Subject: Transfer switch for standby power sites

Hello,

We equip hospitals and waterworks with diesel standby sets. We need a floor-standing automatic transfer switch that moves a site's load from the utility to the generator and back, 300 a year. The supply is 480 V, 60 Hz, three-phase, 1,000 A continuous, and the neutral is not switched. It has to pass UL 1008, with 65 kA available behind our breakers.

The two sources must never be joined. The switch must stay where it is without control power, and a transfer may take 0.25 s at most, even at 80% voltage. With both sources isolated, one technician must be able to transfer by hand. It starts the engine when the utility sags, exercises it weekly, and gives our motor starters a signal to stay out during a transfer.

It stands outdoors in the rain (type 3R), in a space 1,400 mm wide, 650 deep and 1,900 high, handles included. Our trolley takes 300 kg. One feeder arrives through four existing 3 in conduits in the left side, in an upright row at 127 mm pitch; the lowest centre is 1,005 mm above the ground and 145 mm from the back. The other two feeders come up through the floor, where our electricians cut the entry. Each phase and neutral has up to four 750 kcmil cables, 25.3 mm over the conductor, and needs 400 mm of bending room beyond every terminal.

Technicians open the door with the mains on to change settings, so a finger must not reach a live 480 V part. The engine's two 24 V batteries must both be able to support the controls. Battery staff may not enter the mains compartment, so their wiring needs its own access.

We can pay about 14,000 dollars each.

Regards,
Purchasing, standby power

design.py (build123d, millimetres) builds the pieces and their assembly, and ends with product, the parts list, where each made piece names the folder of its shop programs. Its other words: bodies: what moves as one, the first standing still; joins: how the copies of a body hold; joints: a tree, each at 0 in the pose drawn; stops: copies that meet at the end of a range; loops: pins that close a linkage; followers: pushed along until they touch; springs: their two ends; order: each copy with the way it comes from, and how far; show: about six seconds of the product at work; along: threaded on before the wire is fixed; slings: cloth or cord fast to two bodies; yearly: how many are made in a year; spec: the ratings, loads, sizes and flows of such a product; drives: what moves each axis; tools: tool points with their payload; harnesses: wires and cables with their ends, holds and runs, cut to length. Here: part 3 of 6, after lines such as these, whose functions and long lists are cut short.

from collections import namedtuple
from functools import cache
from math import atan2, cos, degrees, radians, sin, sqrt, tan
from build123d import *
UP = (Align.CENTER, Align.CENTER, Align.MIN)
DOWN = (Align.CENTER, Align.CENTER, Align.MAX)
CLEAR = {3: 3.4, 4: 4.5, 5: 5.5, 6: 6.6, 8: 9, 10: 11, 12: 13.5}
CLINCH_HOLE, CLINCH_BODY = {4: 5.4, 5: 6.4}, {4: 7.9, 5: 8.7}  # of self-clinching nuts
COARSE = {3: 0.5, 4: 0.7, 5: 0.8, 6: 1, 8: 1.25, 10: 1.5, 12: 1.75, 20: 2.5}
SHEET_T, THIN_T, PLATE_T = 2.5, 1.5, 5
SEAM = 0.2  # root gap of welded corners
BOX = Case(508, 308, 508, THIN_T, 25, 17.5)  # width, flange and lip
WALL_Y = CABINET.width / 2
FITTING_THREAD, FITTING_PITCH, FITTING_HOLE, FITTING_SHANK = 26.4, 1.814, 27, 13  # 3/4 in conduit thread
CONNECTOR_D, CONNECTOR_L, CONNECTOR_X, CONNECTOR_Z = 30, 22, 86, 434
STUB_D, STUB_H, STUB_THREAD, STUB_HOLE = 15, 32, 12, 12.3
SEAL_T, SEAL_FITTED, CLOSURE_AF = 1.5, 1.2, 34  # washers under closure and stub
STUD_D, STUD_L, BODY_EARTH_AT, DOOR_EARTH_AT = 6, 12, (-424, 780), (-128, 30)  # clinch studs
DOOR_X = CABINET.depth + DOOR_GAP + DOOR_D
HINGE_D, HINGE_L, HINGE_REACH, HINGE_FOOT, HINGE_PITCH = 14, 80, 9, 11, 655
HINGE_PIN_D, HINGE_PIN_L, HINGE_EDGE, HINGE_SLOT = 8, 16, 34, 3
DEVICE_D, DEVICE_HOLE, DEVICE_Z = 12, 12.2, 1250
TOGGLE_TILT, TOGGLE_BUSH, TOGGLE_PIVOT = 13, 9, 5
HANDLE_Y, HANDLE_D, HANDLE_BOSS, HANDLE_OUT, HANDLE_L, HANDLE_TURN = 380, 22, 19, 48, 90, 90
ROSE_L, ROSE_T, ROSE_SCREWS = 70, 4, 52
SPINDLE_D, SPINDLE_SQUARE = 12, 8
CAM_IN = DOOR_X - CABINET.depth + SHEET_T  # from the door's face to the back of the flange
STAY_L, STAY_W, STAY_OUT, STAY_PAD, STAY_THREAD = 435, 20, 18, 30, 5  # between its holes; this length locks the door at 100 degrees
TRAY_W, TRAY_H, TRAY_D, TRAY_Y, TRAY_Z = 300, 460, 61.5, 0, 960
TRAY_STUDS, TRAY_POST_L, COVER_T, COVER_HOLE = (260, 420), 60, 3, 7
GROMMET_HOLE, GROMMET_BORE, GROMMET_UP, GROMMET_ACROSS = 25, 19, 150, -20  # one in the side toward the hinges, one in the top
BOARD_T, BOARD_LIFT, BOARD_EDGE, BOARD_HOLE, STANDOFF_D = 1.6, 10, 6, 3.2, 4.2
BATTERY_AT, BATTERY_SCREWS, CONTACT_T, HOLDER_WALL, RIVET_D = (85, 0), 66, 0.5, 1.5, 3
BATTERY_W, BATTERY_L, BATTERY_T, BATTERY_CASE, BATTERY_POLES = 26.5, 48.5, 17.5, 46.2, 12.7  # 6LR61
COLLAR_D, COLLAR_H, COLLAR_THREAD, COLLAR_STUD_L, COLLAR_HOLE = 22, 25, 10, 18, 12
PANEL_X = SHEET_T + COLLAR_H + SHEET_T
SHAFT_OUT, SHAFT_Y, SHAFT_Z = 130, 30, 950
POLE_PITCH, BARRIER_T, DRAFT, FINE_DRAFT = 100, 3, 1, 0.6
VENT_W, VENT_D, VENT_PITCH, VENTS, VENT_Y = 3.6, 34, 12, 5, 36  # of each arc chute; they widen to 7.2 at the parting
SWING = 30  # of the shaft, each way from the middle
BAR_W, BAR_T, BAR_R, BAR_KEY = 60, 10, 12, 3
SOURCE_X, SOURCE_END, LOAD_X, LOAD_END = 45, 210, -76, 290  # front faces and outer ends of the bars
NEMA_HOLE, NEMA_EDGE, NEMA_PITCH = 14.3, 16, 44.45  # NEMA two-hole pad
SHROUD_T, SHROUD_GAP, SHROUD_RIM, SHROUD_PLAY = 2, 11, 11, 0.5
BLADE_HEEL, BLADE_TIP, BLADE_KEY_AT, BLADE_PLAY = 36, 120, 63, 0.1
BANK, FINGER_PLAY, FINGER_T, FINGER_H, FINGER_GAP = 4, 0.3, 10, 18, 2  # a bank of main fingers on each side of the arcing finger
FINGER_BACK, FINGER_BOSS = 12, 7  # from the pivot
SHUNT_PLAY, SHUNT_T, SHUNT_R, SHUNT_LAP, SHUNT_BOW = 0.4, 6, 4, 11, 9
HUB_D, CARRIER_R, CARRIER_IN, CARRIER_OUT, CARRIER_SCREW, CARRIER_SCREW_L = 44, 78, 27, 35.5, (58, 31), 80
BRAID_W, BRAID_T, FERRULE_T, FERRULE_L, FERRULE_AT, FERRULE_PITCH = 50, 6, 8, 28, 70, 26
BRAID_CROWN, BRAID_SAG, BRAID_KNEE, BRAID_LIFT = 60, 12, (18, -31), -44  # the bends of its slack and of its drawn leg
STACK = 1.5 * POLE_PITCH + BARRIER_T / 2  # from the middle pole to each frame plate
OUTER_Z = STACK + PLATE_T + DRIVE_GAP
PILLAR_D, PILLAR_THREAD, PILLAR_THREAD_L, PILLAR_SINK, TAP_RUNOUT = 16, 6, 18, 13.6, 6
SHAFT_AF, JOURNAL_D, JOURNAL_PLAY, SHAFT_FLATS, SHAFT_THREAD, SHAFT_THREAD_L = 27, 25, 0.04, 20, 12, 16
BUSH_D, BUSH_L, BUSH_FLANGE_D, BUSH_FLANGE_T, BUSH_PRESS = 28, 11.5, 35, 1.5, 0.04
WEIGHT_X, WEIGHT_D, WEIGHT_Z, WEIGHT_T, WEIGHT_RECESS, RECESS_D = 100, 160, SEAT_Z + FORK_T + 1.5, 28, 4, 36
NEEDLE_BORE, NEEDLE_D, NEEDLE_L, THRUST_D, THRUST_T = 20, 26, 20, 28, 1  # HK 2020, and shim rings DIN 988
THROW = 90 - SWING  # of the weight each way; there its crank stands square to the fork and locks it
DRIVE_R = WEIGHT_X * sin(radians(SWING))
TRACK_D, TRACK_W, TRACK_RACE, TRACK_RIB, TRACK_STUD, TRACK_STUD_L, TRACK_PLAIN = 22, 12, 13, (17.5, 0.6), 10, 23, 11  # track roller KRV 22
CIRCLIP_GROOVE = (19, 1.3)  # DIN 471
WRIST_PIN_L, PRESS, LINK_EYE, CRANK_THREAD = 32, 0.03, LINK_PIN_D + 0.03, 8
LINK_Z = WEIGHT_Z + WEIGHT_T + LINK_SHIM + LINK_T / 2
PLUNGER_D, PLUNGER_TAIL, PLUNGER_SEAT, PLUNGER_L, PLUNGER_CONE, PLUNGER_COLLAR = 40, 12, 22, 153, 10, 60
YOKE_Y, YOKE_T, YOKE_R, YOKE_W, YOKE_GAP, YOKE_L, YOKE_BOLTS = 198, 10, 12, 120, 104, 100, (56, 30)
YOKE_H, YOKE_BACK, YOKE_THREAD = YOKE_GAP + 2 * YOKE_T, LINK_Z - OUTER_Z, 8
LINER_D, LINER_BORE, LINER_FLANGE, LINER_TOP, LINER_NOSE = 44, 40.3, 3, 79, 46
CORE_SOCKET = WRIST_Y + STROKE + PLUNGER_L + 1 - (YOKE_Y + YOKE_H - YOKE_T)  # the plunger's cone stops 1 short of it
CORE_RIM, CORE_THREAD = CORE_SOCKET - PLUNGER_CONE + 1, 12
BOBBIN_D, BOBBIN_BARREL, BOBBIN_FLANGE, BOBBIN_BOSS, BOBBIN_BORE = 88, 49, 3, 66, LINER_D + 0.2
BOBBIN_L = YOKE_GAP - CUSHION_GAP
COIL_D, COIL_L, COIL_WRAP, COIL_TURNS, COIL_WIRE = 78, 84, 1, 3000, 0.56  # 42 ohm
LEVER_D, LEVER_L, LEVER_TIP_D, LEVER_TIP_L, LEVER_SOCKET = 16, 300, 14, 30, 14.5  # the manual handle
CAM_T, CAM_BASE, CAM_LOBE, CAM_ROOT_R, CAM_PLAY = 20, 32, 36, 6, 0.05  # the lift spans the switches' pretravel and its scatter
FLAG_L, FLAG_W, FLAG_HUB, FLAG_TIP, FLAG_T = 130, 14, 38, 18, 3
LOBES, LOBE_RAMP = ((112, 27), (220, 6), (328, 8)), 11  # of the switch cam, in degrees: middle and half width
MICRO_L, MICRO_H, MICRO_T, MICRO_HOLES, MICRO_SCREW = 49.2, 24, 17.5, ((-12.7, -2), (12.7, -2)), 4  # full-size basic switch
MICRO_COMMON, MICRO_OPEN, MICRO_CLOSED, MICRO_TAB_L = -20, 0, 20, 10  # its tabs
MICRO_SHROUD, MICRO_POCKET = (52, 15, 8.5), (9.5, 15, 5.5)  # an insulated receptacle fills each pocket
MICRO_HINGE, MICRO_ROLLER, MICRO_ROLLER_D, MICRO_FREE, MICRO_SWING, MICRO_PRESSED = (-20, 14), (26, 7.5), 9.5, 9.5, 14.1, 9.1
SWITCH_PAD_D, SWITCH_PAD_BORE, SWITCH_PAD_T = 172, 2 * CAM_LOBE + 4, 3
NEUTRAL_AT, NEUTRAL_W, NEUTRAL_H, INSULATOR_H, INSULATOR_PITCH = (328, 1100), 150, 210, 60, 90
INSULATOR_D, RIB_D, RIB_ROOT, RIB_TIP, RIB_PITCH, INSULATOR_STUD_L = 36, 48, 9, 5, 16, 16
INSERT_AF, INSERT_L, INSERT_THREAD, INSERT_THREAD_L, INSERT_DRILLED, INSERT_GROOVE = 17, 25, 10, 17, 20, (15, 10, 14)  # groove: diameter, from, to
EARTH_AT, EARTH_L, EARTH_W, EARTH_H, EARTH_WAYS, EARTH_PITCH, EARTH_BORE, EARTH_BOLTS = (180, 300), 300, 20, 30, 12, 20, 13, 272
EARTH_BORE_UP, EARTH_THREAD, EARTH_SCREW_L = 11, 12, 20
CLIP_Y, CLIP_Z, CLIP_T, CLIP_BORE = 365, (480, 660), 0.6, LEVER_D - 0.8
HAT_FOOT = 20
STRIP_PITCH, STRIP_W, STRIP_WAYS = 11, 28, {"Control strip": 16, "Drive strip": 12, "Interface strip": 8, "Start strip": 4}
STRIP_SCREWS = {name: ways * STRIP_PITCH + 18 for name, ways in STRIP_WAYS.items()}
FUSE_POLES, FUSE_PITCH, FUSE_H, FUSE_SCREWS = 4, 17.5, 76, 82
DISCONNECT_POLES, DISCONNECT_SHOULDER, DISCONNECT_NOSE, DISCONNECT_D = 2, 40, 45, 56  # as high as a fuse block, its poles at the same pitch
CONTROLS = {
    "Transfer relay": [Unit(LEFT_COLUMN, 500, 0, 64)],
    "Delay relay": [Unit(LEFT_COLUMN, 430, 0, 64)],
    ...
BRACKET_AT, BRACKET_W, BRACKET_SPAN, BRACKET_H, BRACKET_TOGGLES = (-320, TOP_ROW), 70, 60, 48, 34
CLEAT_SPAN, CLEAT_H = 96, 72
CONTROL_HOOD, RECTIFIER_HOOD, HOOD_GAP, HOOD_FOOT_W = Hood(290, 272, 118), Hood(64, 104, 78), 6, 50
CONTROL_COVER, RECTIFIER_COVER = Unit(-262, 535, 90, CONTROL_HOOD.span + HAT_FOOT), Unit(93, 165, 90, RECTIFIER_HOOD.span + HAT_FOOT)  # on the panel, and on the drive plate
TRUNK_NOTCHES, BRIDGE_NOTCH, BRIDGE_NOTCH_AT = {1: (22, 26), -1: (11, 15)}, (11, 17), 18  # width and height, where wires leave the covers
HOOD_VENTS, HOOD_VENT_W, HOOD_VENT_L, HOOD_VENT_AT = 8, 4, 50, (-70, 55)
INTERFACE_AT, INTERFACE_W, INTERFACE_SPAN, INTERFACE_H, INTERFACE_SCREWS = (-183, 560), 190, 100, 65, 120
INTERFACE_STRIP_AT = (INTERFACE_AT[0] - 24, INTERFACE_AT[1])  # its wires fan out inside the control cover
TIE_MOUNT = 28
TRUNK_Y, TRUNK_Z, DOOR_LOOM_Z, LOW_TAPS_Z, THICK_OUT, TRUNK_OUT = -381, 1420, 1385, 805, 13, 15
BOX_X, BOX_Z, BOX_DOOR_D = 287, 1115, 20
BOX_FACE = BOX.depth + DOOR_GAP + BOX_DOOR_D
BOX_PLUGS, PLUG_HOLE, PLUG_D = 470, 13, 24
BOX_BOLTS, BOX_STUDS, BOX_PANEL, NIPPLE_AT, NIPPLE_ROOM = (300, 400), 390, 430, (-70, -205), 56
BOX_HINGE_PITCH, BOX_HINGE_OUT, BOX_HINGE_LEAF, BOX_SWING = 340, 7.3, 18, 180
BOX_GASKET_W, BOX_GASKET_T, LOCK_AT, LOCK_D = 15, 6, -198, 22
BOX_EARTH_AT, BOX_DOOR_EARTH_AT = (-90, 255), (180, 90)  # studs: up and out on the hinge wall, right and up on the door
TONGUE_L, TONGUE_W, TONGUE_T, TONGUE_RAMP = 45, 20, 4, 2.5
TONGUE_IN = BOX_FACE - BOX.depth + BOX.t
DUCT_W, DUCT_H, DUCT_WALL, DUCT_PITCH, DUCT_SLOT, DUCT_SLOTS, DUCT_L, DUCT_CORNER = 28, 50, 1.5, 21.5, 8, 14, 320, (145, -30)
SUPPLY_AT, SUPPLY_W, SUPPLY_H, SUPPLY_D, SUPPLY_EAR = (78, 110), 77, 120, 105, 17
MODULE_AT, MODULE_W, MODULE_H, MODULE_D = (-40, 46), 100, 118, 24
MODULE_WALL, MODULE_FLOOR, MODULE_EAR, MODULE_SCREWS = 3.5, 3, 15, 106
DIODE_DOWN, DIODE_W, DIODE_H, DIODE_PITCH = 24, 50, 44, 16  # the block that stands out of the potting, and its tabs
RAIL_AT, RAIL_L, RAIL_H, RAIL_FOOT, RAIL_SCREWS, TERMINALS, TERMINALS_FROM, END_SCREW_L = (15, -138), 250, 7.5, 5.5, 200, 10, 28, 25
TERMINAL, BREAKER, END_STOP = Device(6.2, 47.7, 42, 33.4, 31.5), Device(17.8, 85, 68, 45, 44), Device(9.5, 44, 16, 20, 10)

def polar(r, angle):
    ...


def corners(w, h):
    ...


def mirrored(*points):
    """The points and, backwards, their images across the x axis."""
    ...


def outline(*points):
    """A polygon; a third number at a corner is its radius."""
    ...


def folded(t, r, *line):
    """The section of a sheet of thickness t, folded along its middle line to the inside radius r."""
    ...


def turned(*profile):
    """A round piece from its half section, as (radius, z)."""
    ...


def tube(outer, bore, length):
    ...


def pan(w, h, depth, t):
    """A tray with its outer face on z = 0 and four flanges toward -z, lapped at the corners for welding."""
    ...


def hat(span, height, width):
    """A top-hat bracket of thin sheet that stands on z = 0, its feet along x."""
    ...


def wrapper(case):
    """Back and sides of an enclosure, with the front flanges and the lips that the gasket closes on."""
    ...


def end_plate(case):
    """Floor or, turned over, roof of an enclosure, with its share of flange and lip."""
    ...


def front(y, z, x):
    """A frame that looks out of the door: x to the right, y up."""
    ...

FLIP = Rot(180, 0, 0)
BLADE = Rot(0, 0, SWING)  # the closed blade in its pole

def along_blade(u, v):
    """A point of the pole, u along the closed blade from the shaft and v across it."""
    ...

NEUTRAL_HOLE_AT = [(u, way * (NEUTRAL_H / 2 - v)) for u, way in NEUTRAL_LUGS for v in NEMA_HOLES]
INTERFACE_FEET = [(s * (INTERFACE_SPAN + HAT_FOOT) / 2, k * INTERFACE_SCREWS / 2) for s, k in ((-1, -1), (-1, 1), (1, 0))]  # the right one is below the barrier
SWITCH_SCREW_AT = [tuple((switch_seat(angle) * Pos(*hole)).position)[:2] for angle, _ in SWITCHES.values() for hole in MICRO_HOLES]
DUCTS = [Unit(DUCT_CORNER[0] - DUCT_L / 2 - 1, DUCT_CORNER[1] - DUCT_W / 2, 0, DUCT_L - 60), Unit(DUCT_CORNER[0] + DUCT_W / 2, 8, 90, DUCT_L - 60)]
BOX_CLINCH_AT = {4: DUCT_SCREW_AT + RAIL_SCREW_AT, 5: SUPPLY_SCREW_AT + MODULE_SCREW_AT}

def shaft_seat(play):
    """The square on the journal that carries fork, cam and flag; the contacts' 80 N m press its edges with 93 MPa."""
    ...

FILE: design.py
def make_yoke():
    """About the plunger's axis, from its lower arm at z = 0; the back, toward -y, bolts to the drive frame."""
    back, half = YOKE_BACK, YOKE_T / 2
    with BuildPart() as yoke:
        with BuildSketch(Plane.YZ):
            add(folded(YOKE_T, YOKE_R, (back + YOKE_L, half), (back + half, half), (back + half, YOKE_H - half), (back + YOKE_L, YOKE_H - half)))
        extrude(amount=YOKE_W / 2, both=True)
        Hole(LINER_D / 2, YOKE_T)
        Hole(CLEAR[12] / 2)
        with Locations(*[Pos(u, back, YOKE_H / 2 + v) * Rot(90, 0, 0) for u, v in corners(*YOKE_BOLTS)]):
            Hole(YOKE_THREAD / 2, YOKE_T)
    return yoke.part


def make_guide_sleeve():
    """The return spring keeps its flange against the yoke; its nose, inside the spring, guides the plunger near the wrist pin."""
    r, bore, top, nose = LINER_D / 2 - 0.03, LINER_BORE / 2, LINER_TOP, -LINER_NOSE
    return turned((bore, nose), (r - 0.5, nose), (r, nose + 0.5), (r, -LINER_FLANGE), (PLUNGER_COLLAR / 2, -LINER_FLANGE), (PLUNGER_COLLAR / 2, 0), (r, 0),
                  (r, top - 0.5), (r - 0.5, top), (bore, top))


def make_core():
    """The fixed pole, hanging from z = 0 and tapped through."""
    r, hole = LINER_BORE / 2 - 0.05, CORE_THREAD / 2
    return turned((hole, 0), (r - 1, 0), (r, -1), (r, CORE_RIM), (PLUNGER_D / 2 - 1, CORE_RIM), (PLUNGER_D / 2 - PLUNGER_CONE, CORE_SOCKET), (hole, CORE_SOCKET))


def make_bobbin():
    """Its bosses and wide flanges keep the winding 8 from the yoke through air, and 25 along the surface."""
    half, coil = BOBBIN_L / 2, COIL_L / 2
    return turned(*mirrored((BOBBIN_BORE / 2, half), (BOBBIN_BOSS / 2, half), (BOBBIN_BOSS / 2, coil + BOBBIN_FLANGE), (BOBBIN_D / 2, coil + BOBBIN_FLANGE), (BOBBIN_D / 2, coil),
                            (BOBBIN_BARREL / 2, coil)))


def make_coil():
    return turned(*mirrored((BOBBIN_BARREL / 2, COIL_L / 2), (COIL_D / 2, COIL_L / 2)))


def make_coil_wrap():
    return turned(*mirrored((COIL_D / 2, COIL_L / 2), (COIL_D / 2 + COIL_WRAP, COIL_L / 2)))


def make_switch_cam():
    """The wide lobe changes the limit switches over, the second cuts the coil ahead of dead centre, the third tells the position."""
    with BuildPart() as cam:
        with BuildSketch():
            with BuildLine():
                for (at, half), (then, next_half) in zip(LOBES, LOBES[1:] + LOBES[:1]):
                    Line(polar(CAM_BASE, at - half - LOBE_RAMP), polar(CAM_LOBE, at - half))
                    CenterArc((0, 0), CAM_LOBE, at - half, 2 * half)
                    Line(polar(CAM_LOBE, at + half), polar(CAM_BASE, at + half + LOBE_RAMP))
                    CenterArc((0, 0), CAM_BASE, at + half + LOBE_RAMP, (then - at) % 360 - half - next_half - 2 * LOBE_RAMP)
            make_face()
            fillet([v for v in vertices() if Vector(v).length < CAM_BASE + 0.1], CAM_ROOT_R)
            add(shaft_seat(CAM_PLAY), mode=Mode.SUBTRACT)
        extrude(amount=CAM_T)
    return cam.part


def make_position_flag():
    """It points up on the normal source and down on standby."""
    with BuildPart() as flag:
        with BuildSketch():
            add(outline(*mirrored((FLAG_L - 10, FLAG_W / 2), (0, FLAG_HUB / 2))))
            Circle(FLAG_HUB / 2)
            add(shaft_seat(0.1), mode=Mode.SUBTRACT)
        extrude(amount=-FLAG_T)
        with BuildSketch(Plane.XZ):
            add(folded(FLAG_T, FLAG_T, (FLAG_L - 10, -FLAG_T / 2), (FLAG_L, -FLAG_T / 2), (FLAG_L, -FLAG_TIP)))
        extrude(amount=FLAG_W / 2, both=True)
    return flag.part


def make_switch_pad():
    with BuildPart() as pad:
        add(tube(SWITCH_PAD_D, SWITCH_PAD_BORE, SWITCH_PAD_T))
        with Locations(*SWITCH_SCREW_AT):
            Hole(CLEAR[MICRO_SCREW] / 2)
    return pad.part


def make_manual_handle():
    r, tip = LEVER_D / 2, LEVER_TIP_D / 2
    return turned((0, 0), (tip - 1, 0), (tip, 1), (tip, LEVER_TIP_L), (r, LEVER_TIP_L + 2), (r, LEVER_L, 4), (0, LEVER_L))


# Neutral, earth and brackets

def make_neutral_plate():
    with BuildPart() as plate:
        with BuildSketch():
            Rectangle(NEUTRAL_W, NEUTRAL_H)
            with Locations(*NEUTRAL_HOLE_AT):
                Circle(NEMA_HOLE / 2, mode=Mode.SUBTRACT)
            with GridLocations(INSULATOR_PITCH, 0, 2, 1):
                Circle(CLEAR[10] / 2, mode=Mode.SUBTRACT)
        extrude(amount=BAR_T)
    return plate.part


INSERT_AT = [Location(), Pos(0, 0, INSULATOR_H) * FLIP]

def insert_blank():
    """The hexagon holds it against the bolt's torque, and the groove against its pull."""
    root, start, end = INSERT_GROOVE
    with BuildPart() as insert:
        with BuildSketch():
            RegularPolygon(INSERT_AF / 2, 6, major_radius=False)
        extrude(amount=INSERT_L)
        with Locations((0, 0, start)):
            add(tube(2 * INSERT_AF, root, end - start), mode=Mode.SUBTRACT)
    return insert.part


def make_insulator_insert():
    with BuildPart() as insert:
        add(insert_blank())
        Hole(INSERT_THREAD / 2, INSERT_THREAD_L)
        Hole((INSERT_THREAD - COARSE[INSERT_THREAD]) / 2, INSERT_DRILLED)
    return insert.part


def make_insulator():
    """A ribbed post, cast round an insert at each end."""
    r, tip = INSULATOR_D / 2, RIB_D / 2
    rib = [(r, -RIB_ROOT / 2), (tip, -RIB_TIP / 2), (tip, RIB_TIP / 2), (r, RIB_ROOT / 2)]
    ribs = [(x, INSULATOR_H / 2 + k * RIB_PITCH + z, 2) for k in (-1, 0, 1) for x, z in rib]
    with BuildPart() as post:
        add(turned((0, 0), (r, 0, 1), *ribs, (r, INSULATOR_H, 1), (0, INSULATOR_H)))
        add([at * insert_blank() for at in INSERT_AT], mode=Mode.SUBTRACT)
    return post.part


def make_earth_bar():
    with BuildPart() as bar:
        Box(EARTH_L, EARTH_W, EARTH_H, align=UP)
        with GridLocations(EARTH_PITCH, 0, EARTH_WAYS, 1):
            with Locations(Pos(0, 0, EARTH_BORE_UP) * Rot(90, 0, 0)):
                Hole(EARTH_BORE / 2)
            with Locations((0, 0, EARTH_BORE_UP)):
                Cylinder(EARTH_THREAD / 2, EARTH_H, align=UP, mode=Mode.SUBTRACT)
        with GridLocations(EARTH_BOLTS, 0, 2, 1):
            Hole(CLEAR[8] / 2)
    return bar.part


def make_toggle_bracket():
    with BuildPart() as bracket:
        add(hat(BRACKET_SPAN, BRACKET_H, BRACKET_W))
        with GridLocations(BRACKET_SPAN + HAT_FOOT, 0, 2, 1):
            Hole(CLEAR[4] / 2)
        with GridLocations(0, BRACKET_TOGGLES, 1, 2):
            Hole(DEVICE_HOLE / 2)
    return bracket.part


def make_interface_cover():
    with BuildPart() as cover:
        add(hat(INTERFACE_SPAN, INTERFACE_H, INTERFACE_W))
        with Locations(*INTERFACE_FEET):
            Hole(CLEAR[4] / 2)
        with Locations((INTERFACE_STRIP_AT[0] - INTERFACE_AT[0], 0)), GridLocations(0, STRIP_SCREWS["Interface strip"], 1, 2):
            Hole(CLINCH_HOLE[4] / 2)
    return cover.part


def make_cable_cleat():
    """The feeders lie on it, clear of the looms, and are lashed through it."""
    with BuildPart() as cleat:
        add(hat(CLEAT_SPAN, CLEAT_H, BRACKET_W))
        with GridLocations(CLEAT_SPAN + HAT_FOOT, 0, 2, 1):
            Hole(CLEAR[4] / 2)
    return cleat.part


def hood(span, width, height):
    """A clear cover on two feet; air enters under its walls, by a gap too low for a finger."""
    side, half = (span - SHROUD_T) / 2, SHROUD_T / 2
    with BuildPart() as cover:
        with Locations((0, 0, height)):
            add(pan(span, width, height - HOOD_GAP, SHROUD_T))
        with BuildSketch(Plane.XZ):
            add(folded(SHROUD_T, SHROUD_T, (side, HOOD_GAP), (side, half), (span / 2 + HAT_FOOT, half)))
            mirror(about=Plane.YZ)
        extrude(amount=HOOD_FOOT_W / 2, both=True)
        with GridLocations(span + HAT_FOOT, 0, 2, 1):
            Hole(CLEAR[4] / 2)
    return cover.part


def make_control_cover():
    """Over relays, transformers, resistor and interface; x points up."""
    with BuildPart() as cover:
        add(hood(*CONTROL_HOOD))
        for end, (width, height) in TRUNK_NOTCHES.items():
            with Locations((end * CONTROL_HOOD.span / 2, CONTROL_COVER.y - TRUNK_Y)):
                Box(4 * SHROUD_T, width, height, align=UP, mode=Mode.SUBTRACT)
        with BuildSketch(Plane.YZ.offset(CONTROL_HOOD.span / 2)):
            with Locations(HOOD_VENT_AT), GridLocations(VENT_PITCH, 0, HOOD_VENTS, 1):
                SlotOverall(HOOD_VENT_L, HOOD_VENT_W, rotation=90)
        extrude(amount=-SHROUD_T, mode=Mode.SUBTRACT)
    return cover.part


def make_rectifier_cover():
    """Over rectifier and varistor; x points up."""
    width, height = BRIDGE_NOTCH
    with BuildPart() as cover:
        add(hood(*RECTIFIER_HOOD))
        with Locations((BRIDGE_NOTCH_AT, -RECTIFIER_HOOD.width / 2)):
            Box(width, 4 * SHROUD_T, height, align=UP, mode=Mode.SUBTRACT)
    return cover.part


# Side box

def make_box_wrapper():
    with BuildPart() as shell:
        add(wrapper(BOX))
        with BuildSketch(Plane.YZ):
            for d, places in ((PLUG_HOLE, corners(BOX_PLUGS, BOX_PLUGS)), (CLEAR[8], corners(*BOX_BOLTS)), (COLLAR_HOLE, corners(BOX_STUDS, BOX_STUDS)), (FITTING_HOLE, [NIPPLE_AT])):
                with Locations(*[(u, BOX.height / 2 + v) for u, v in places]):
                    Circle(d / 2)
        extrude(amount=BOX.t, mode=Mode.SUBTRACT)
        with Locations(Pos(BOX_EARTH_AT[1], BOX.width / 2, BOX.height / 2 + BOX_EARTH_AT[0]) * Rot(90, 0, 0)):
            Hole(STUD_D / 2, 2 * BOX.t)
    return shell.part


def make_box_end():
    return end_plate(BOX)


def make_box_door():
    with BuildPart() as door:
        add(pan(BOX.width, BOX.height, BOX_DOOR_D, BOX.t))
        with Locations((LOCK_AT, 0)):
            Hole(LOCK_D / 2 + 0.15)
        with Locations(BOX_DOOR_EARTH_AT):
            Hole(STUD_D / 2)
    return door.part


def make_box_panel():
    with BuildPart() as panel:
        with BuildSketch():
            RectangleRounded(BOX_PANEL, BOX_PANEL, 6)
            for d, places in ((COLLAR_THREAD + 2, corners(BOX_STUDS, BOX_STUDS)), (NIPPLE_ROOM, [NIPPLE_AT]), *[(CLINCH_HOLE[m], at) for m, at in BOX_CLINCH_AT.items()]):
                with Locations(*places):
                    Circle(d / 2, mode=Mode.SUBTRACT)
        extrude(amount=SHEET_T)
    return panel.part


# Standard fasteners

Nut = namedtuple("Nut", "d flats height collar t")
BRAID_NUT, LUG_NUT = Nut(8, 13, 6.8, 18, 2), Nut(12, 18, 10.8, 29, 3)  # their captive conical washers are drawn pressed flat
WELD_NUT = Nut(8, 13, 8, 22.5, 2)  # DIN 977
FLANGED = {4: (7, 4.6, 10), 5: (8, 5.4, 11.8), 6: (10, 6, 14.2), 8: (13, 8, 17.9), 10: (15, 10, 21.8), 12: (18, 12, 26)}  # flats, height, flange
PAN_HEAD = {3: (5.6, 2.4), 4: (8, 3.1), 6: (12, 4.6)}
SUNK_HEAD = 2.24 * PILLAR_THREAD  # ISO 10642
SMALL_SHOULDER, LARGE_SHOULDER = (6, 12, 5, 9.5, 10, 4.5), (10, 10, 8, 13, 16, 7)  # ISO 7379
FOOT_T = 2  # of the bought controls, under their screws


def hexagon(af, height, bore=0):
    with BuildPart() as nut:
        with BuildSketch():
            RegularPolygon(af / 2, 6, major_radius=False)
        extrude(amount=height)
        Cone(af / 2 + 1.7 * height, af / 2 - 0.1, height, align=UP, mode=Mode.INTERSECT)
        if bore:
            Hole(bore / 2)
    return nut.part


def shank(d, length):
    return turned((0, 0), (0, -length), (0.4 * d, -length), (d / 2, 0.1 * d - length), (d / 2, 0))


def socketed(body, top, af, depth):
    with BuildPart() as screw:
        add(body)
        with BuildSketch(Plane.XY.offset(top)):
            RegularPolygon(af / 2, 6, major_radius=False)
        extrude(amount=-depth, mode=Mode.SUBTRACT)
    return screw.part


def make_collar_nut(d, flats, height, collar, t):
    with BuildPart() as nut:
        add(tube(collar, d, t))
        with Locations((0, 0, t)):
            add(hexagon(flats, height, d))
    return nut.part


def flange_head(d):
    af, height, flange = FLANGED[d]
    return hexagon(af, height) + turned((0, 0), (flange / 2, 0), (flange / 2, 0.15 * d), (af / 2 - 0.2, 0.3 * d), (0, 0.3 * d))


@cache
def make_flange_bolt(d, length):
    return flange_head(d) + shank(d, length)


@cache
def make_flange_nut(d):
    with BuildPart() as nut:
        add(flange_head(d))
        Hole(d / 2)
    return nut.part


@cache
def make_pan_screw(d, length):
    head, height = PAN_HEAD[d]
    with BuildPart() as screw:
        add(turned((0, 0), (head / 2, 0), (head / 2, height, 0.55 * height), (0, height)))
        add(shank(d, length))
        with Locations(Pos(0, 0, height), Pos(0, 0, height) * Rot(0, 0, 90)):
            Box(0.5 * head, 0.2 * d, height, mode=Mode.SUBTRACT)
    return screw.part


def make_carrier_screw():
    return socketed(turned((0, 0), (5, 0), (5, 1), (4.25, 1), (4.25, 6, 0.5), (0, 6)) + shank(5, CARRIER_SCREW_L - 1), 6, 4, 2.7)


def make_pillar_screw():
    return socketed(turned((0, 0), (0, -SUNK_HEAD / 2), (SUNK_HEAD / 2, 0)) + shank(PILLAR_THREAD, 20), 0, 4, 2.2)


@cache
def make_clinch_nut(d):
    hole, body = CLINCH_HOLE[d] / 2, CLINCH_BODY[d] / 2
    return turned((d / 2, -0.9), (hole, -0.9), (hole, 0), (body, 0), (body, 2), (d / 2, 2))


def make_set_screw(d, length):
    return socketed(shank(d, length), 0, d / 2, 0.4 * length)


def make_stay_screw():
    """A thumb screw."""
    return turned((0, 0), (6, 0), (6, 3), (10, 3), (10, 11, 1), (0, 11)) + shank(STAY_THREAD, 12)


def make_shoulder_screw(d, length, thread, tail, head, height):
    top = length + height
    return socketed(turned((0, 0), (d / 2, 0), (d / 2, length), (head / 2, length), (head / 2, top, 0.5), (0, top)) + shank(thread, tail), top, d / 2, 0.55 * height)


def make_dowel(d, length):
    return turned((0, 0), (0.4 * d, 0), (d / 2, 0.1 * d), (d / 2, length - 0.1 * d), (0.4 * d, length), (0, length))


def make_clinch_stud(d=STUD_D, length=STUD_L):
    return turned((0, 0), (d / 2, 0), (d / 2, length - 0.6), (d / 2 - 0.6, length), (0, length))


def make_cover_post():
    with BuildPart() as post:
        add(hexagon(10, TRAY_POST_L), rotation=(0, 0, 30))
        with Locations((0, 0, 0), (0, 0, TRAY_POST_L)):
            Hole(3, 14)
    return post.part


def make_bush():
    bore, r, end = JOURNAL_D / 2, (BUSH_D + BUSH_PRESS) / 2, BUSH_FLANGE_T - BUSH_L
    return turned((bore, end), (r - 0.4, end), (r, end + 0.4), (r, 0), (BUSH_FLANGE_D / 2, 0), (BUSH_FLANGE_D / 2, BUSH_FLANGE_T),
                  (bore + 0.5, BUSH_FLANGE_T), (bore, BUSH_FLANGE_T - 0.5))


def make_needle_bearing():
    r = (NEEDLE_D + PRESS) / 2
    return turned((NEEDLE_BORE / 2, 0), (r, 0, 0.8), (r, NEEDLE_L, 0.8), (NEEDLE_BORE / 2, NEEDLE_L))


def make_track_stud():
    """Its rib seats on z = 0."""
    (rib, t), race = TRACK_RIB, TRACK_RACE / 2 - 0.02
    top = TRACK_W + 2 * t
    head = turned((0, 0), (rib / 2, 0), (rib / 2, t - 0.05), (race, t - 0.05), (race, top - t + 0.05), (rib / 2, top - t + 0.05), (rib / 2, top), (0, top))
    return socketed(head + shank(TRACK_STUD, TRACK_STUD_L), top, 4, 4)


def make_track_roller():
    return turned(*mirrored((TRACK_RACE / 2, TRACK_W / 2), (TRACK_D / 2, TRACK_W / 2, 0.3)))


def make_circlip():
    root = CIRCLIP_GROOVE[0] / 2
    with BuildPart() as ring:
        with BuildSketch():
            with Locations((0, 0.5)):
                Circle(root + 2.1)
            with Locations((0, -root - 1.7)):
                RectangleRounded(11.6, 4.6, 1)
                Rectangle(3.6, 6, mode=Mode.SUBTRACT)
                with GridLocations(7.6, 0, 2, 1):
                    Circle(1, mode=Mode.SUBTRACT)
            Circle(root, mode=Mode.SUBTRACT)
        extrude(amount=1.2)
    return ring.part


# Bought fittings

def hinge_half(side, *leaf):
    """A barrel with its leaf; side -1 is the lower half, which has the pin."""
    r, end, pin = HINGE_D / 2, HINGE_L / 2, HINGE_PIN_D / 2
    with BuildPart() as half:
        add(turned((0, side * 0.5), (r, side * 0.5), (r, side * end, 5), (0, side * end)))
        with BuildSketch(Plane.XY.offset(side * 0.5)):
            add(outline(*leaf))
        extrude(amount=side * HINGE_EDGE)
        if side < 0:
            add(turned((0, -0.5), (6, -0.5), (6, 0.5), (pin, 0.5), (pin, HINGE_PIN_L - 1), (pin - 1, HINGE_PIN_L), (0, HINGE_PIN_L)))
        else:
            Hole(pin + 0.1, HINGE_PIN_L + 2)
    return half.part


def door_hinge(side):
    """Drop-shaped toward +x, where a tongue goes into a slot of the sheet."""
    tongue = (HINGE_SLOT - SEAM) / 2
    return hinge_half(side, *mirrored((HINGE_REACH + SHEET_T, tongue), (HINGE_REACH, tongue), (HINGE_REACH, HINGE_FOOT / 2), polar(HINGE_D / 2 - 0.1, 45), (0, 0)))


def box_hinge(side):
    """Its flat leaf lies on the wall, toward -y."""
    wall, leaf = -BOX_HINGE_OUT, side * BOX_HINGE_LEAF
    return hinge_half(side, (0, wall), (leaf, wall), (leaf, wall + 3, 1), (0, wall + 3))


def make_hinge_pin_half():
    return door_hinge(-1)


def make_hinge_socket_half():
    return door_hinge(1)


def make_box_pin_half():
    return box_hinge(-1)


def make_box_socket_half():
    return box_hinge(1)


def make_handle_rose():
    with BuildPart() as rose:
        with BuildSketch():
            SlotOverall(ROSE_L, HANDLE_D + 4, rotation=90)
        extrude(amount=ROSE_T)
        fillet(rose.edges().group_by(Axis.Z)[-1], 1.5)
        Cylinder(HANDLE_D / 2, HANDLE_BOSS, align=UP)
        chamfer(rose.edges().group_by(Axis.Z)[-1], 0.6)
        Hole(SPINDLE_D / 2 + 0.05)
        with GridLocations(0, ROSE_SCREWS, 1, 2):
            Hole(CLEAR[4] / 2)
    return rose.part


def spindle(top, shoulder, square):
    """A lock's spindle with a square end and an M5 hole for its cam."""
    with BuildPart() as stem:
        with Locations((0, 0, top)):
            Cylinder(SPINDLE_D / 2, top + shoulder, align=DOWN)
        with Locations((0, 0, -shoulder - square)):
            Box(SPINDLE_SQUARE, SPINDLE_SQUARE, square, align=UP)
            Hole(2.5, 12)
    return stem.part


def make_handle():
    r = HANDLE_D / 2
    with BuildPart() as handle:
        for down, wide, deep in ((4, 15, 17), (35, 12, 17), (HANDLE_L, 11, 16)):
            with BuildSketch(Plane.XZ.offset(down)):
                with Locations((0, HANDLE_OUT - 11)):
                    RectangleRounded(wide, deep, 3)
        loft(ruled=True)
        add(turned((0, HANDLE_BOSS + 0.1), (r, HANDLE_BOSS + 0.1, 0.6), (r, HANDLE_OUT - 1, 3), (7, HANDLE_OUT - 1), (7, HANDLE_OUT), (0, HANDLE_OUT)))
        add(spindle(HANDLE_BOSS + 1, CAM_IN, PLATE_T - 0.3))
        with Locations((0, 0, HANDLE_OUT)):
            Box(2, 8, 12, mode=Mode.SUBTRACT)  # keyway
    return handle.part


def make_lock_housing():
    bore = SPINDLE_D / 2 + 0.05
    return turned((bore, -18), (LOCK_D / 2, -18), (LOCK_D / 2, 0), (14, 0), (14, 4, 2), (9.1, 4), (9.1, -1), (bore, -1))


def make_lock_insert():
    with BuildPart() as insert:
        add(spindle(0, TONGUE_IN, TONGUE_T - 0.3))
        with Locations((0, 0, 4)):
            Cylinder(9, 4.9, align=DOWN)
            Box(2, 14, 6, mode=Mode.SUBTRACT)
    return insert.part


def make_lock_tongue():
    """Its coined edges draw the door onto the gasket."""
    with BuildPart() as tongue:
        with BuildSketch():
            SlotCenterPoint(((TONGUE_W / 2 - TONGUE_L) / 2, 0), (0, 0), TONGUE_W)
        extrude(amount=TONGUE_T - TONGUE_RAMP)
        extrude(tongue.faces().sort_by(Axis.Z)[-1], TONGUE_RAMP, taper=68)
        Cylinder(TONGUE_W / 2, TONGUE_T, align=UP)
        Box(SPINDLE_SQUARE + 0.1, SPINDLE_SQUARE + 0.1, TONGUE_T, align=UP, mode=Mode.SUBTRACT)
    return tongue.part


def make_conduit_connector():
    r = CONNECTOR_D / 2
    with BuildPart() as connector:
        add(turned((10, -FITTING_SHANK), (FITTING_THREAD / 2, -FITTING_SHANK), (FITTING_THREAD / 2, 0), (r, 0), (r, CONNECTOR_L, 1.5), (11.8, CONNECTOR_L), (11.8, 2), (10, 2)))
        with Locations(Pos(0, r, CONNECTOR_L - 8) * Rot(90, 0, 0)):
            Hole(2, 5)  # for its set screw
    return connector.part


def make_roof_closure():
    return hexagon(CLOSURE_AF, 11) + shank(FITTING_THREAD, FITTING_SHANK)


def make_chase_nipple():
    with BuildPart() as nipple:
        add([hexagon(32, 4), shank(FITTING_THREAD, FITTING_SHANK)])
        Hole(10)
    return nipple.part


def make_roof_stub():
    return turned((0, 0), (STUB_D / 2, 0), (STUB_D / 2, STUB_H, 2), (0, STUB_H)) + shank(STUB_THREAD, 10)


def make_hole_plug():
    r = PLUG_HOLE / 2
    return turned((0, -5), (r - 1, -5), (r + 0.5, -BOX.t), (r, -BOX.t), (r, 0), (PLUG_D / 2, 0), (PLUG_D / 2, 2.5, 2), (0, 2.5))


def make_grommet():
    r = GROMMET_HOLE / 2
    return turned(*mirrored((GROMMET_BORE / 2, THIN_T / 2 + 2, 0.4), (r + 2.5, THIN_T / 2 + 2, 0.8), (r + 2.5, THIN_T / 2), (r, THIN_T / 2)))


def make_handle_clip():
    """The handle snaps in from the front and lies along y; the jaws are drawn free."""
    r = (CLIP_BORE + CLIP_T) / 2
    with BuildPart() as clip:
        with BuildSketch(Plane.XZ):
            with Locations((0, LEVER_D)):
                Circle(CLIP_BORE / 2 + CLIP_T)
                Circle(CLIP_BORE / 2, mode=Mode.SUBTRACT)
                Rectangle(2 * LEVER_D, r + CLIP_T, mode=Mode.INTERSECT)
            side, rise = polar(r + 0.05, 30)
            add(folded(CLIP_T, CLIP_T, (-side, LEVER_D - rise), (-side, CLIP_T / 2), (side, CLIP_T / 2), (side, LEVER_D - rise)))
            add([folded(CLIP_T, 0, (s * side, LEVER_D + rise), (s * (side + 3), LEVER_D + rise + 5)) for s in (-1, 1)])
            with Locations((0, LEVER_D)):
                Circle(CLIP_BORE / 2, mode=Mode.SUBTRACT)
        extrude(amount=6, both=True)
        Hole(CLEAR[4] / 2)
    return clip.part


def make_tie_mount():
    with BuildPart() as mount:
        Box(TIE_MOUNT, TIE_MOUNT, 1.5, align=UP)
        Box(8, 10, 5, align=UP)
        with Locations((0, 0, 1.5)):
            Box(8, 5, 2, align=UP, mode=Mode.SUBTRACT)
    return mount.part


# Bought electrical units

def make_braid():
    """Two equal legs, with slack for the whole swing, straddle the hub from a ferrule on the blade's heel; those at the ends have two holes against turning."""
    flat, heel = LOAD_X + FERRULE_T / 2, BLADE_HEEL - FERRULE_T / 2
    crown = [along_blade(heel, s * BRAID_CROWN / 2) for s in (1, -1)]
    with BuildPart() as braid:
        with BuildSketch():
            add(folded(BRAID_T, BRAID_T, (flat, FERRULE_AT), (flat, BRAID_SAG), *crown, BRAID_KNEE, (flat, BRAID_LIFT), (flat, -FERRULE_AT)))
            with Locations((flat, FERRULE_AT), (flat, -FERRULE_AT), BLADE * Pos(heel, 0)):
                Rectangle(FERRULE_T, FERRULE_L)
        extrude(amount=BRAID_W / 2, both=True)
        with BuildSketch(Plane.YZ.offset(LOAD_X)):
            with Locations(*corners(2 * FERRULE_AT, FERRULE_PITCH)):
                Circle(CLEAR[8] / 2)
        extrude(amount=FERRULE_T, mode=Mode.SUBTRACT)
    return braid.part


def make_shunt(kind, tails, fallen=False):
    """About the fingers' pivot: a loop from the step of each finger to one solid end on the back of the source bar."""
    lap, bow, over, pitch = FINGER_BOSS - SHUNT_LAP, FINGER_BOSS + SHUNT_BOW, FINGER_BACK + FINGER_GAP + BAR_T + SHUNT_T / 2, kind.width + FINGER_PLAY
    step = [tuple((Rot(0, 0, fallen * kind.wipe) * Pos(x, FINGER_BACK - SHUNT_T / 2)).position)[:2] for x in (lap, bow)]
    with BuildPart() as shunt:
        with BuildSketch(*[Plane.XY.offset((k - (tails - 1) / 2) * pitch) for k in range(tails)]):
            add(folded(SHUNT_T, SHUNT_R, *step, (bow, over), (lap, over)))
        extrude(amount=(kind.width - SHUNT_PLAY) / 2, both=True)
        with Locations((lap + SHUNT_LAP / 2, over)):
            Box(SHUNT_LAP, SHUNT_T, tails * pitch - FINGER_PLAY - SHUNT_PLAY)
    return shunt.part


def make_lamp_bezel():
    return turned((0, -24), (DEVICE_D / 2, -24), (DEVICE_D / 2, 0), (7.5, 0), (7.5, 2, 0.8), (0, 2))


@cache
def make_lamp_lens():
    return turned((0, 2), (5.5, 2), (5.5, 9, 4.5), (0, 9))


@cache
def make_toggle_case():
    """It seats behind its panel at z = 0; the lever swings along y."""
    with BuildPart() as case:
        Box(19, 29, 20, align=DOWN)
        Cylinder(DEVICE_D / 2, TOGGLE_BUSH, align=UP)
        with Locations((0, 0, TOGGLE_PIVOT - 4.4)):
            Cylinder(4.35, TOGGLE_BUSH, align=UP, mode=Mode.SUBTRACT)
        with Locations((0, 0, -20)), GridLocations(10.5, 9.5, 2, 3):
            Box(6.3, 0.8, 8, align=DOWN)
    return case.part


@cache
def make_toggle_lever():
    with BuildPart() as lever:
        Sphere(4.3)
        add(turned((0, 0), (2, 0), (3.1, 21.7, 2.8), (0, 21.7)))
    return lever.part


def make_battery():
    with BuildPart() as battery:
        Box(BATTERY_W, BATTERY_T, BATTERY_CASE, align=UP)
        fillet(battery.edges().filter_by(Axis.Z), 2.2)
        for side, d in ((1, 5.8), (-1, 8.6)):  # plus, minus
            with Locations((side * BATTERY_POLES / 2, 0)):
                Cylinder(d / 2, BATTERY_L, align=UP)
    return battery.part


CONTACT_AT = [Pos(s * BATTERY_POLES / 2, BATTERY_L / 2, BOARD_T + BATTERY_T / 2) * Rot(-90, 0, 0) for s in (1, -1)]  # plus, minus


def make_battery_contact():
    """Riveted through the holder's wall; the wire is soldered to its stem."""
    r, back = RIVET_D / 2, CONTACT_T + HOLDER_WALL
    return turned((0, 0), (4, 0), (4, CONTACT_T), (r, CONTACT_T), (r, back), (r + 0.7, back), (r + 0.7, back + 0.5), (0.8, back + 0.5), (0.8, back + 3), (0, back + 3))


def make_battery_holder():
    side, top = BATTERY_W / 2, BOARD_T + BATTERY_T
    with BuildPart() as holder:
        Box(BATTERY_W, BATTERY_SCREWS + 8, BOARD_T, align=UP)
        with BuildSketch(Plane.XZ):
            Polygon(*[(u, z) for z, u in mirrored((BOARD_T, side), (top - 0.7, side), (top, side - 0.7), (top + 2, side + 1.4), (0, side + 1.4))], align=None)
        extrude(amount=7, both=True)
        with Locations((0, (BATTERY_L + HOLDER_WALL) / 2 + CONTACT_T), (0, -(BATTERY_L + HOLDER_WALL) / 2)):
            Box(BATTERY_W, HOLDER_WALL, 15, align=UP)
        with Locations(*CONTACT_AT):
            Cylinder(RIVET_D / 2, CONTACT_T + HOLDER_WALL, align=UP, mode=Mode.SUBTRACT)
        with GridLocations(0, BATTERY_SCREWS, 1, 2):
            Hole(CLEAR[3] / 2)
    return holder.part


def make_switch_case():
    tabs = [(x, 0) for x in (MICRO_COMMON, MICRO_OPEN, MICRO_CLOSED)]
    with BuildPart() as case:
        with BuildSketch():
            RectangleRounded(MICRO_L, MICRO_H, 2)
            with Locations(*MICRO_HOLES):
                Circle(MICRO_SCREW / 2 + 0.1, mode=Mode.SUBTRACT)
        extrude(amount=MICRO_T / 2, both=True)
        with Locations(MICRO_HINGE):
            Box(5, 4, 10)
            Box(5, 4, 5.3, mode=Mode.SUBTRACT)
            Cylinder(1.05, 8, mode=Mode.SUBTRACT)
        with Locations((0, -(MICRO_H + MICRO_SHROUD[1]) / 2)):
            Box(*MICRO_SHROUD)
            with Locations(*tabs):
                Box(*MICRO_POCKET, mode=Mode.SUBTRACT)
        with Locations((0, -(MICRO_H + MICRO_TAB_L) / 2)), Locations(*tabs):
            Box(6.3, MICRO_TAB_L, 0.8)
    return case.part


def make_switch_lever():
    reach, rise = MICRO_ROLLER
    with BuildPart() as lever:
        Cylinder(1, 7.8)
        with Locations((reach / 2, 0.8)):
            Box(reach, 1, 4.9)
        with Locations((reach, rise / 2 + 0.3)):
            Box(4, rise, 4.9)
        with Locations(MICRO_ROLLER):
            Cylinder(MICRO_ROLLER_D / 2, 4)
    return lever.part


def foot(pitch, width):
    """The base of a bought control, with two M4 holes along x."""
    with BuildPart() as base:
        with BuildSketch():
            RectangleRounded(pitch + 10, width, 3)
            with GridLocations(pitch, 0, 2, 1):
                Circle(CLEAR[4] / 2, mode=Mode.SUBTRACT)
        extrude(amount=FOOT_T)
    return base.part


@cache
def make_relay():
    with BuildPart() as relay:
        Box(48, 36, 48, align=UP)
        fillet(relay.edges().filter_by(Axis.Z), 3)
        add(foot(CONTROLS["Transfer relay"][0].pitch, 16))
        with Locations((0, 0, 48)), GridLocations(10, 20, 4, 2):
            Box(0.8, 6.3, 8, align=UP)
    return relay.part


def make_transformer(core, pitch):
    """An upright EI core of this width in a channel frame, with tabs on its bobbin."""
    high = core * 5 / 6
    with BuildPart() as transformer:
        with Locations((0, 0, high / 2)):
            Box(core * 2 / 3, core * 0.8, core / 2)
        fillet(transformer.edges().filter_by(Axis.Z), core / 8)
        Box(core, core * 0.4, high, align=UP)
        add(foot(pitch, core * 0.4))
        with Locations((0, 0, high / 2 + core / 4)), GridLocations(core / 3, core * 0.65, 2, 2):
            Box(4.8, 0.5, 7, align=UP)
    return transformer.part


def make_terminal_strip(name):
    """A barrier strip with two M4 screws to each way."""
    ways = STRIP_WAYS[name]
    with BuildPart() as strip:
        add(foot(STRIP_SCREWS[name], STRIP_W))
        Box(ways * STRIP_PITCH, STRIP_W, 9, align=UP)
        with GridLocations(STRIP_PITCH, 0, ways + 1, 1):
            Box(1.6, STRIP_W, 17, align=UP)
        with Locations((0, 0, 9)), GridLocations(STRIP_PITCH, 14, ways, 2):
            Cylinder(3.5, 3.5, align=UP)
    return strip.part


def make_drive_strip():
    """Finger-safe: its clamps lie inside the moulding, behind the wires' mouths and the screws' wells."""
    ways = STRIP_WAYS["Drive strip"]
    with BuildPart() as strip:
        add(foot(STRIP_SCREWS["Drive strip"], STRIP_W))
        Box(ways * STRIP_PITCH, STRIP_W, 24, align=UP)
        with Locations((0, 0, 9)), GridLocations(STRIP_PITCH, STRIP_W, ways, 2):
            Box(6, 12, 8, mode=Mode.SUBTRACT)
        with Locations((0, 0, 24)), GridLocations(STRIP_PITCH, 10, ways, 2):
            Hole(2.3, 7)
    return strip.part


def make_disconnect():
    with BuildPart() as case:
        add(foot(CONTROLS["Disconnect"][0].pitch, 20))
        Box(DISCONNECT_POLES * FUSE_PITCH, FUSE_H, DISCONNECT_SHOULDER, align=UP)
        Box(DISCONNECT_POLES * FUSE_PITCH, DISCONNECT_NOSE, DISCONNECT_D, align=UP)
        with Locations((0, 0, 14)), GridLocations(FUSE_PITCH, FUSE_H, DISCONNECT_POLES, 2):
            Box(7, 16, 8, mode=Mode.SUBTRACT)
        with Locations((0, 0, DISCONNECT_SHOULDER)), GridLocations(FUSE_PITCH, FUSE_H - 22, DISCONNECT_POLES, 2):
            Hole(2.8, 12)  # wells of the clamping screws
        with Locations((0, 0, DISCONNECT_D)):
            Hole(4.35, TOGGLE_PIVOT + 4.4)
    return case.part


def make_coil_resistor():
    pitch = CONTROLS["Coil resistor"][0].pitch
    with BuildPart() as resistor:
        add(foot(pitch, 14))
        with GridLocations(pitch - 16, 0, 2, 1):
            Box(2, 14, 32, align=UP)
        with Locations(Pos(0, 0, 25) * Rot(0, 90, 0)):
            Cylinder(10, pitch - 16)
        with Locations((0, 0, 34)), GridLocations(pitch - 40, 0, 2, 1):
            Box(6.3, 0.8, 10, align=UP)
    return resistor.part


def make_fuse_block():
    """Four finger-safe carriers for 10 x 38 fuses."""
    with BuildPart() as holder:
        add(foot(FUSE_SCREWS, 20))
        Box(FUSE_POLES * FUSE_PITCH, FUSE_H, 26, align=UP)
        with GridLocations(FUSE_PITCH, 0, FUSE_POLES, 1):
            Box(14, 46, 42, align=UP)
        with Locations((0, 0, 14)), GridLocations(FUSE_PITCH, FUSE_H, FUSE_POLES, 2):
            Box(7, 16, 8, mode=Mode.SUBTRACT)
    return holder.part


def make_rectifier():
    with BuildPart() as bridge:
        Box(28.5, 28.5, 11, align=UP)
        with Locations((0, 0, 11)):
            CounterBoreHole(CLEAR[4] / 2, 4.5, 11 - FOOT_T)
            with GridLocations(18, 18, 2, 2):
                Box(6.3, 0.8, 10, align=UP)
    return bridge.part


def make_varistor():
    with BuildPart() as varistor:
        with Locations((15, 0)):
            Box(42, 14, FOOT_T, align=UP)
        with Locations((22, 0)):
            Box(28, 14, 26, align=UP)
            with GridLocations(16, 0, 2, 1):
                Box(6.3, 0.8, 34, align=UP)
        Hole(CLEAR[4] / 2)
    return varistor.part


def make_supply():
    with BuildPart() as supply:
        with BuildSketch():
            RectangleRounded(SUPPLY_W, SUPPLY_H + 2 * SUPPLY_EAR, 15)
            with GridLocations(0, SUPPLY_H + 2 * SUPPLY_EAR, 1, 2):
                SlotCenterToCenter(SUPPLY_EAR, 6, rotation=90, mode=Mode.SUBTRACT)
        extrude(amount=THIN_T)
        Box(SUPPLY_W, SUPPLY_H, SUPPLY_D, align=UP)
    return supply.part

def make_module_case():
    with BuildPart() as case:
        with BuildSketch():
            RectangleRounded(MODULE_W, MODULE_H, 1.5)
            SlotCenterToCenter(MODULE_SCREWS, MODULE_EAR)
            fillet(vertices().filter_by(lambda v: abs(abs(v.X) - MODULE_W / 2) < 0.1 and abs(v.Y) < MODULE_EAR), 2.5)
            with GridLocations(MODULE_SCREWS, 0, 2, 1):
                Circle(CLEAR[5] / 2, mode=Mode.SUBTRACT)
        extrude(amount=MODULE_D)
        with Locations((0, 0, MODULE_FLOOR)):
            Box(MODULE_W - 2 * MODULE_WALL, MODULE_H - 2 * MODULE_WALL, MODULE_D, align=UP, mode=Mode.SUBTRACT)
    return case.part


def make_module_potting():
    with BuildPart() as potting:
        with Locations((0, 0, MODULE_FLOOR)):
            Box(MODULE_W - 2 * MODULE_WALL, MODULE_H - 2 * MODULE_WALL, MODULE_D - 5, align=UP)
        with Locations((0, -DIODE_DOWN, MODULE_FLOOR)):
            Box(DIODE_W, DIODE_H, MODULE_D + 5, align=UP)
            with GridLocations(DIODE_PITCH, 0, 3, 1):
                Box(6.3, 0.8, MODULE_D + 13, align=UP)
    return potting.part


def make_duct():
    with BuildPart() as duct:
        Box(DUCT_L, DUCT_W, DUCT_H, align=UP)
        with Locations((0, 0, DUCT_WALL)):
            Box(DUCT_L, DUCT_W - 2 * DUCT_WALL, DUCT_H, align=UP, mode=Mode.SUBTRACT)
        with BuildSketch(Plane.XZ):
            with GridLocations(DUCT_PITCH, 0, DUCT_SLOTS, 1):
                Polygon(*[(u, z) for z, u in mirrored((8, DUCT_SLOT / 2), (DUCT_H - 10, DUCT_SLOT / 2), (DUCT_H - 8, 1.5), (DUCT_H, 1.5))], align=None)
        extrude(amount=DUCT_W, both=True, mode=Mode.SUBTRACT)
        with Locations((0, -DUCT_W / 2, DUCT_H - 3), (0, DUCT_W / 2, DUCT_H - 3)):
            Box(DUCT_L, 1, 2, mode=Mode.SUBTRACT)  # the cover snaps in here
        with GridLocations(DUCTS[0].pitch, 0, 2, 1):
            Hole(CLEAR[4] / 2)
    return duct.part


def make_duct_cover():
    side = DUCT_W / 2
    with BuildPart() as cover:
        with BuildSketch(Plane.YZ):
            Polygon(*[(u, DUCT_H + z) for z, u in mirrored((0, side), (-2, side), (-2, side - 0.5), (-4, side), (-4, side + 1), (1.2, side + 1))], align=None)
        extrude(amount=DUCT_L / 2, both=True)
    return cover.part


def make_rail():
    """DIN rail 35 x 7.5."""
    with BuildPart() as rail:
        with BuildSketch(Plane.YZ):
            add(folded(1, 0.5, (-17.5, 7), (-13, 7), (-13, 0.5), (13, 0.5), (13, 7), (17.5, 7)))
        extrude(amount=RAIL_L / 2, both=True)
        with BuildSketch():
            with GridLocations(25, 0, 9, 1):
                SlotOverall(15, 5.3)
        extrude(amount=1, mode=Mode.SUBTRACT)
    return rail.part


def rail_device(width, height, depth, nose, shoulder):
    """A unit with a DIN foot, its back on z = 0; the rail runs along x."""
    with BuildPart() as device:
        with BuildSketch(Plane.YZ):
            side = mirrored((0, 17.6), (-1.2, 17.6), (-1.2, 16), (-RAIL_FOOT, 16), (-RAIL_FOOT, height / 2), (shoulder, height / 2), (shoulder, nose / 2), (depth, nose / 2))
            Polygon(*[(u, RAIL_FOOT + z) for z, u in side], align=None)
        extrude(amount=width / 2, both=True)
    return device.part


def wired_device(width, height, depth, nose, shoulder):
    with BuildPart() as device:
        add(rail_device(width, height, depth, nose, shoulder))
        with Locations((0, 0, RAIL_FOOT + 0.55 * shoulder)), GridLocations(0, height, 1, 2):
            Box(width / 2, 16, 8, mode=Mode.SUBTRACT)
        with Locations((0, 0, RAIL_FOOT + shoulder - 5)), GridLocations(0, height - 22, 1, 2):
            Cylinder(2.3, depth, align=UP, mode=Mode.SUBTRACT)  # wells of the clamping screws
    return device.part


def make_rail_terminal():
    return wired_device(*TERMINAL)


@cache
def make_breaker():
    with BuildPart() as breaker:
        add(wired_device(*BREAKER))
        with Locations(Pos(0, 0, RAIL_FOOT + BREAKER.depth - 3) * Rot(-35, 0, 0)):  # its lever, switched on
            Cylinder(7, BREAKER.width - 6, rotation=(0, 90, 0))
            Box(BREAKER.width - 6, 4, 15, align=UP)
    return breaker.part


def make_end_stop():
    """Its screw bears on the rail's floor and draws the foot up against the lips."""
    with BuildPart() as stop:
        add(rail_device(*END_STOP))
        Hole(2)
    return stop.part


# Where each copy stands

BACK = Rot(0, 180, 0)
MECH = Pos(PANEL_X + SHAFT_OUT, SHAFT_Y, SHAFT_Z) * Rot(90, 0, 0)
POLES = [MECH * Pos(0, 0, k * POLE_PITCH) for k in (1, 0, -1)]
SHAFT = MECH * Rot(0, 0, SWING)
WEIGHT = MECH * Pos(WEIGHT_X, 0, WEIGHT_Z) * Rot(0, 0, -THROW)
TRACK = WEIGHT * Pos(-DRIVE_R, 0) * FLIP
BOBBIN = MECH * Pos(WEIGHT_X, YOKE_Y + YOKE_T + BOBBIN_L / 2, LINK_Z) * Rot(-90, 0, 0)
SIDE = Pos(BOX_X, WALL_Y, BOX_Z) * Rot(0, 0, 90)
BOTH = (Location(), FLIP)


def on_door(y, z, out=0):
    return front(y, z, DOOR_X + out)


def in_door(y, z, depth=0):
    return on_door(y, z, -SHEET_T - depth) * BACK


def in_tray(u, v, depth=0):
    return in_door(TRAY_Y + u, TRAY_Z + v, depth)


def on_panel(y, z, out=0):
    return front(y, z, PANEL_X + out)


def in_box(u, v, out=0):
    return SIDE * front(u, BOX.height / 2 + v, out)


def on_box_panel(u, v, out=0):
    return in_box(u, v, BOX.t + COLLAR_H + SHEET_T + out)


def on_drive(x, y, out=0):
    return MECH * Pos(x, y, OUTER_Z + PLATE_T + out)


def on_end_frame(r, angle):
    return MECH * Rot(0, 0, angle) * Pos(r, 0, -STACK - PLATE_T) * FLIP


def on_plunger(y):
    return MECH * Pos(WEIGHT_X, y, LINK_Z) * Rot(-90, 0, 0)


def in_poles(*places):
    return [pole * place for pole in POLES for place in places]


def both_ends(*places):
    return in_poles(*[end * place for end in BOTH for place in places])


LEFT_WALL = Pos(CONNECTOR_X, -WALL_Y, CONNECTOR_Z) * Rot(90, 0, 0)
BOX_EARTHS = [in_box(BOX.width / 2, *BOX_EARTH_AT) * Rot(0, -90, 0), in_box(*BOX_DOOR_EARTH_AT, BOX_FACE) * BACK]
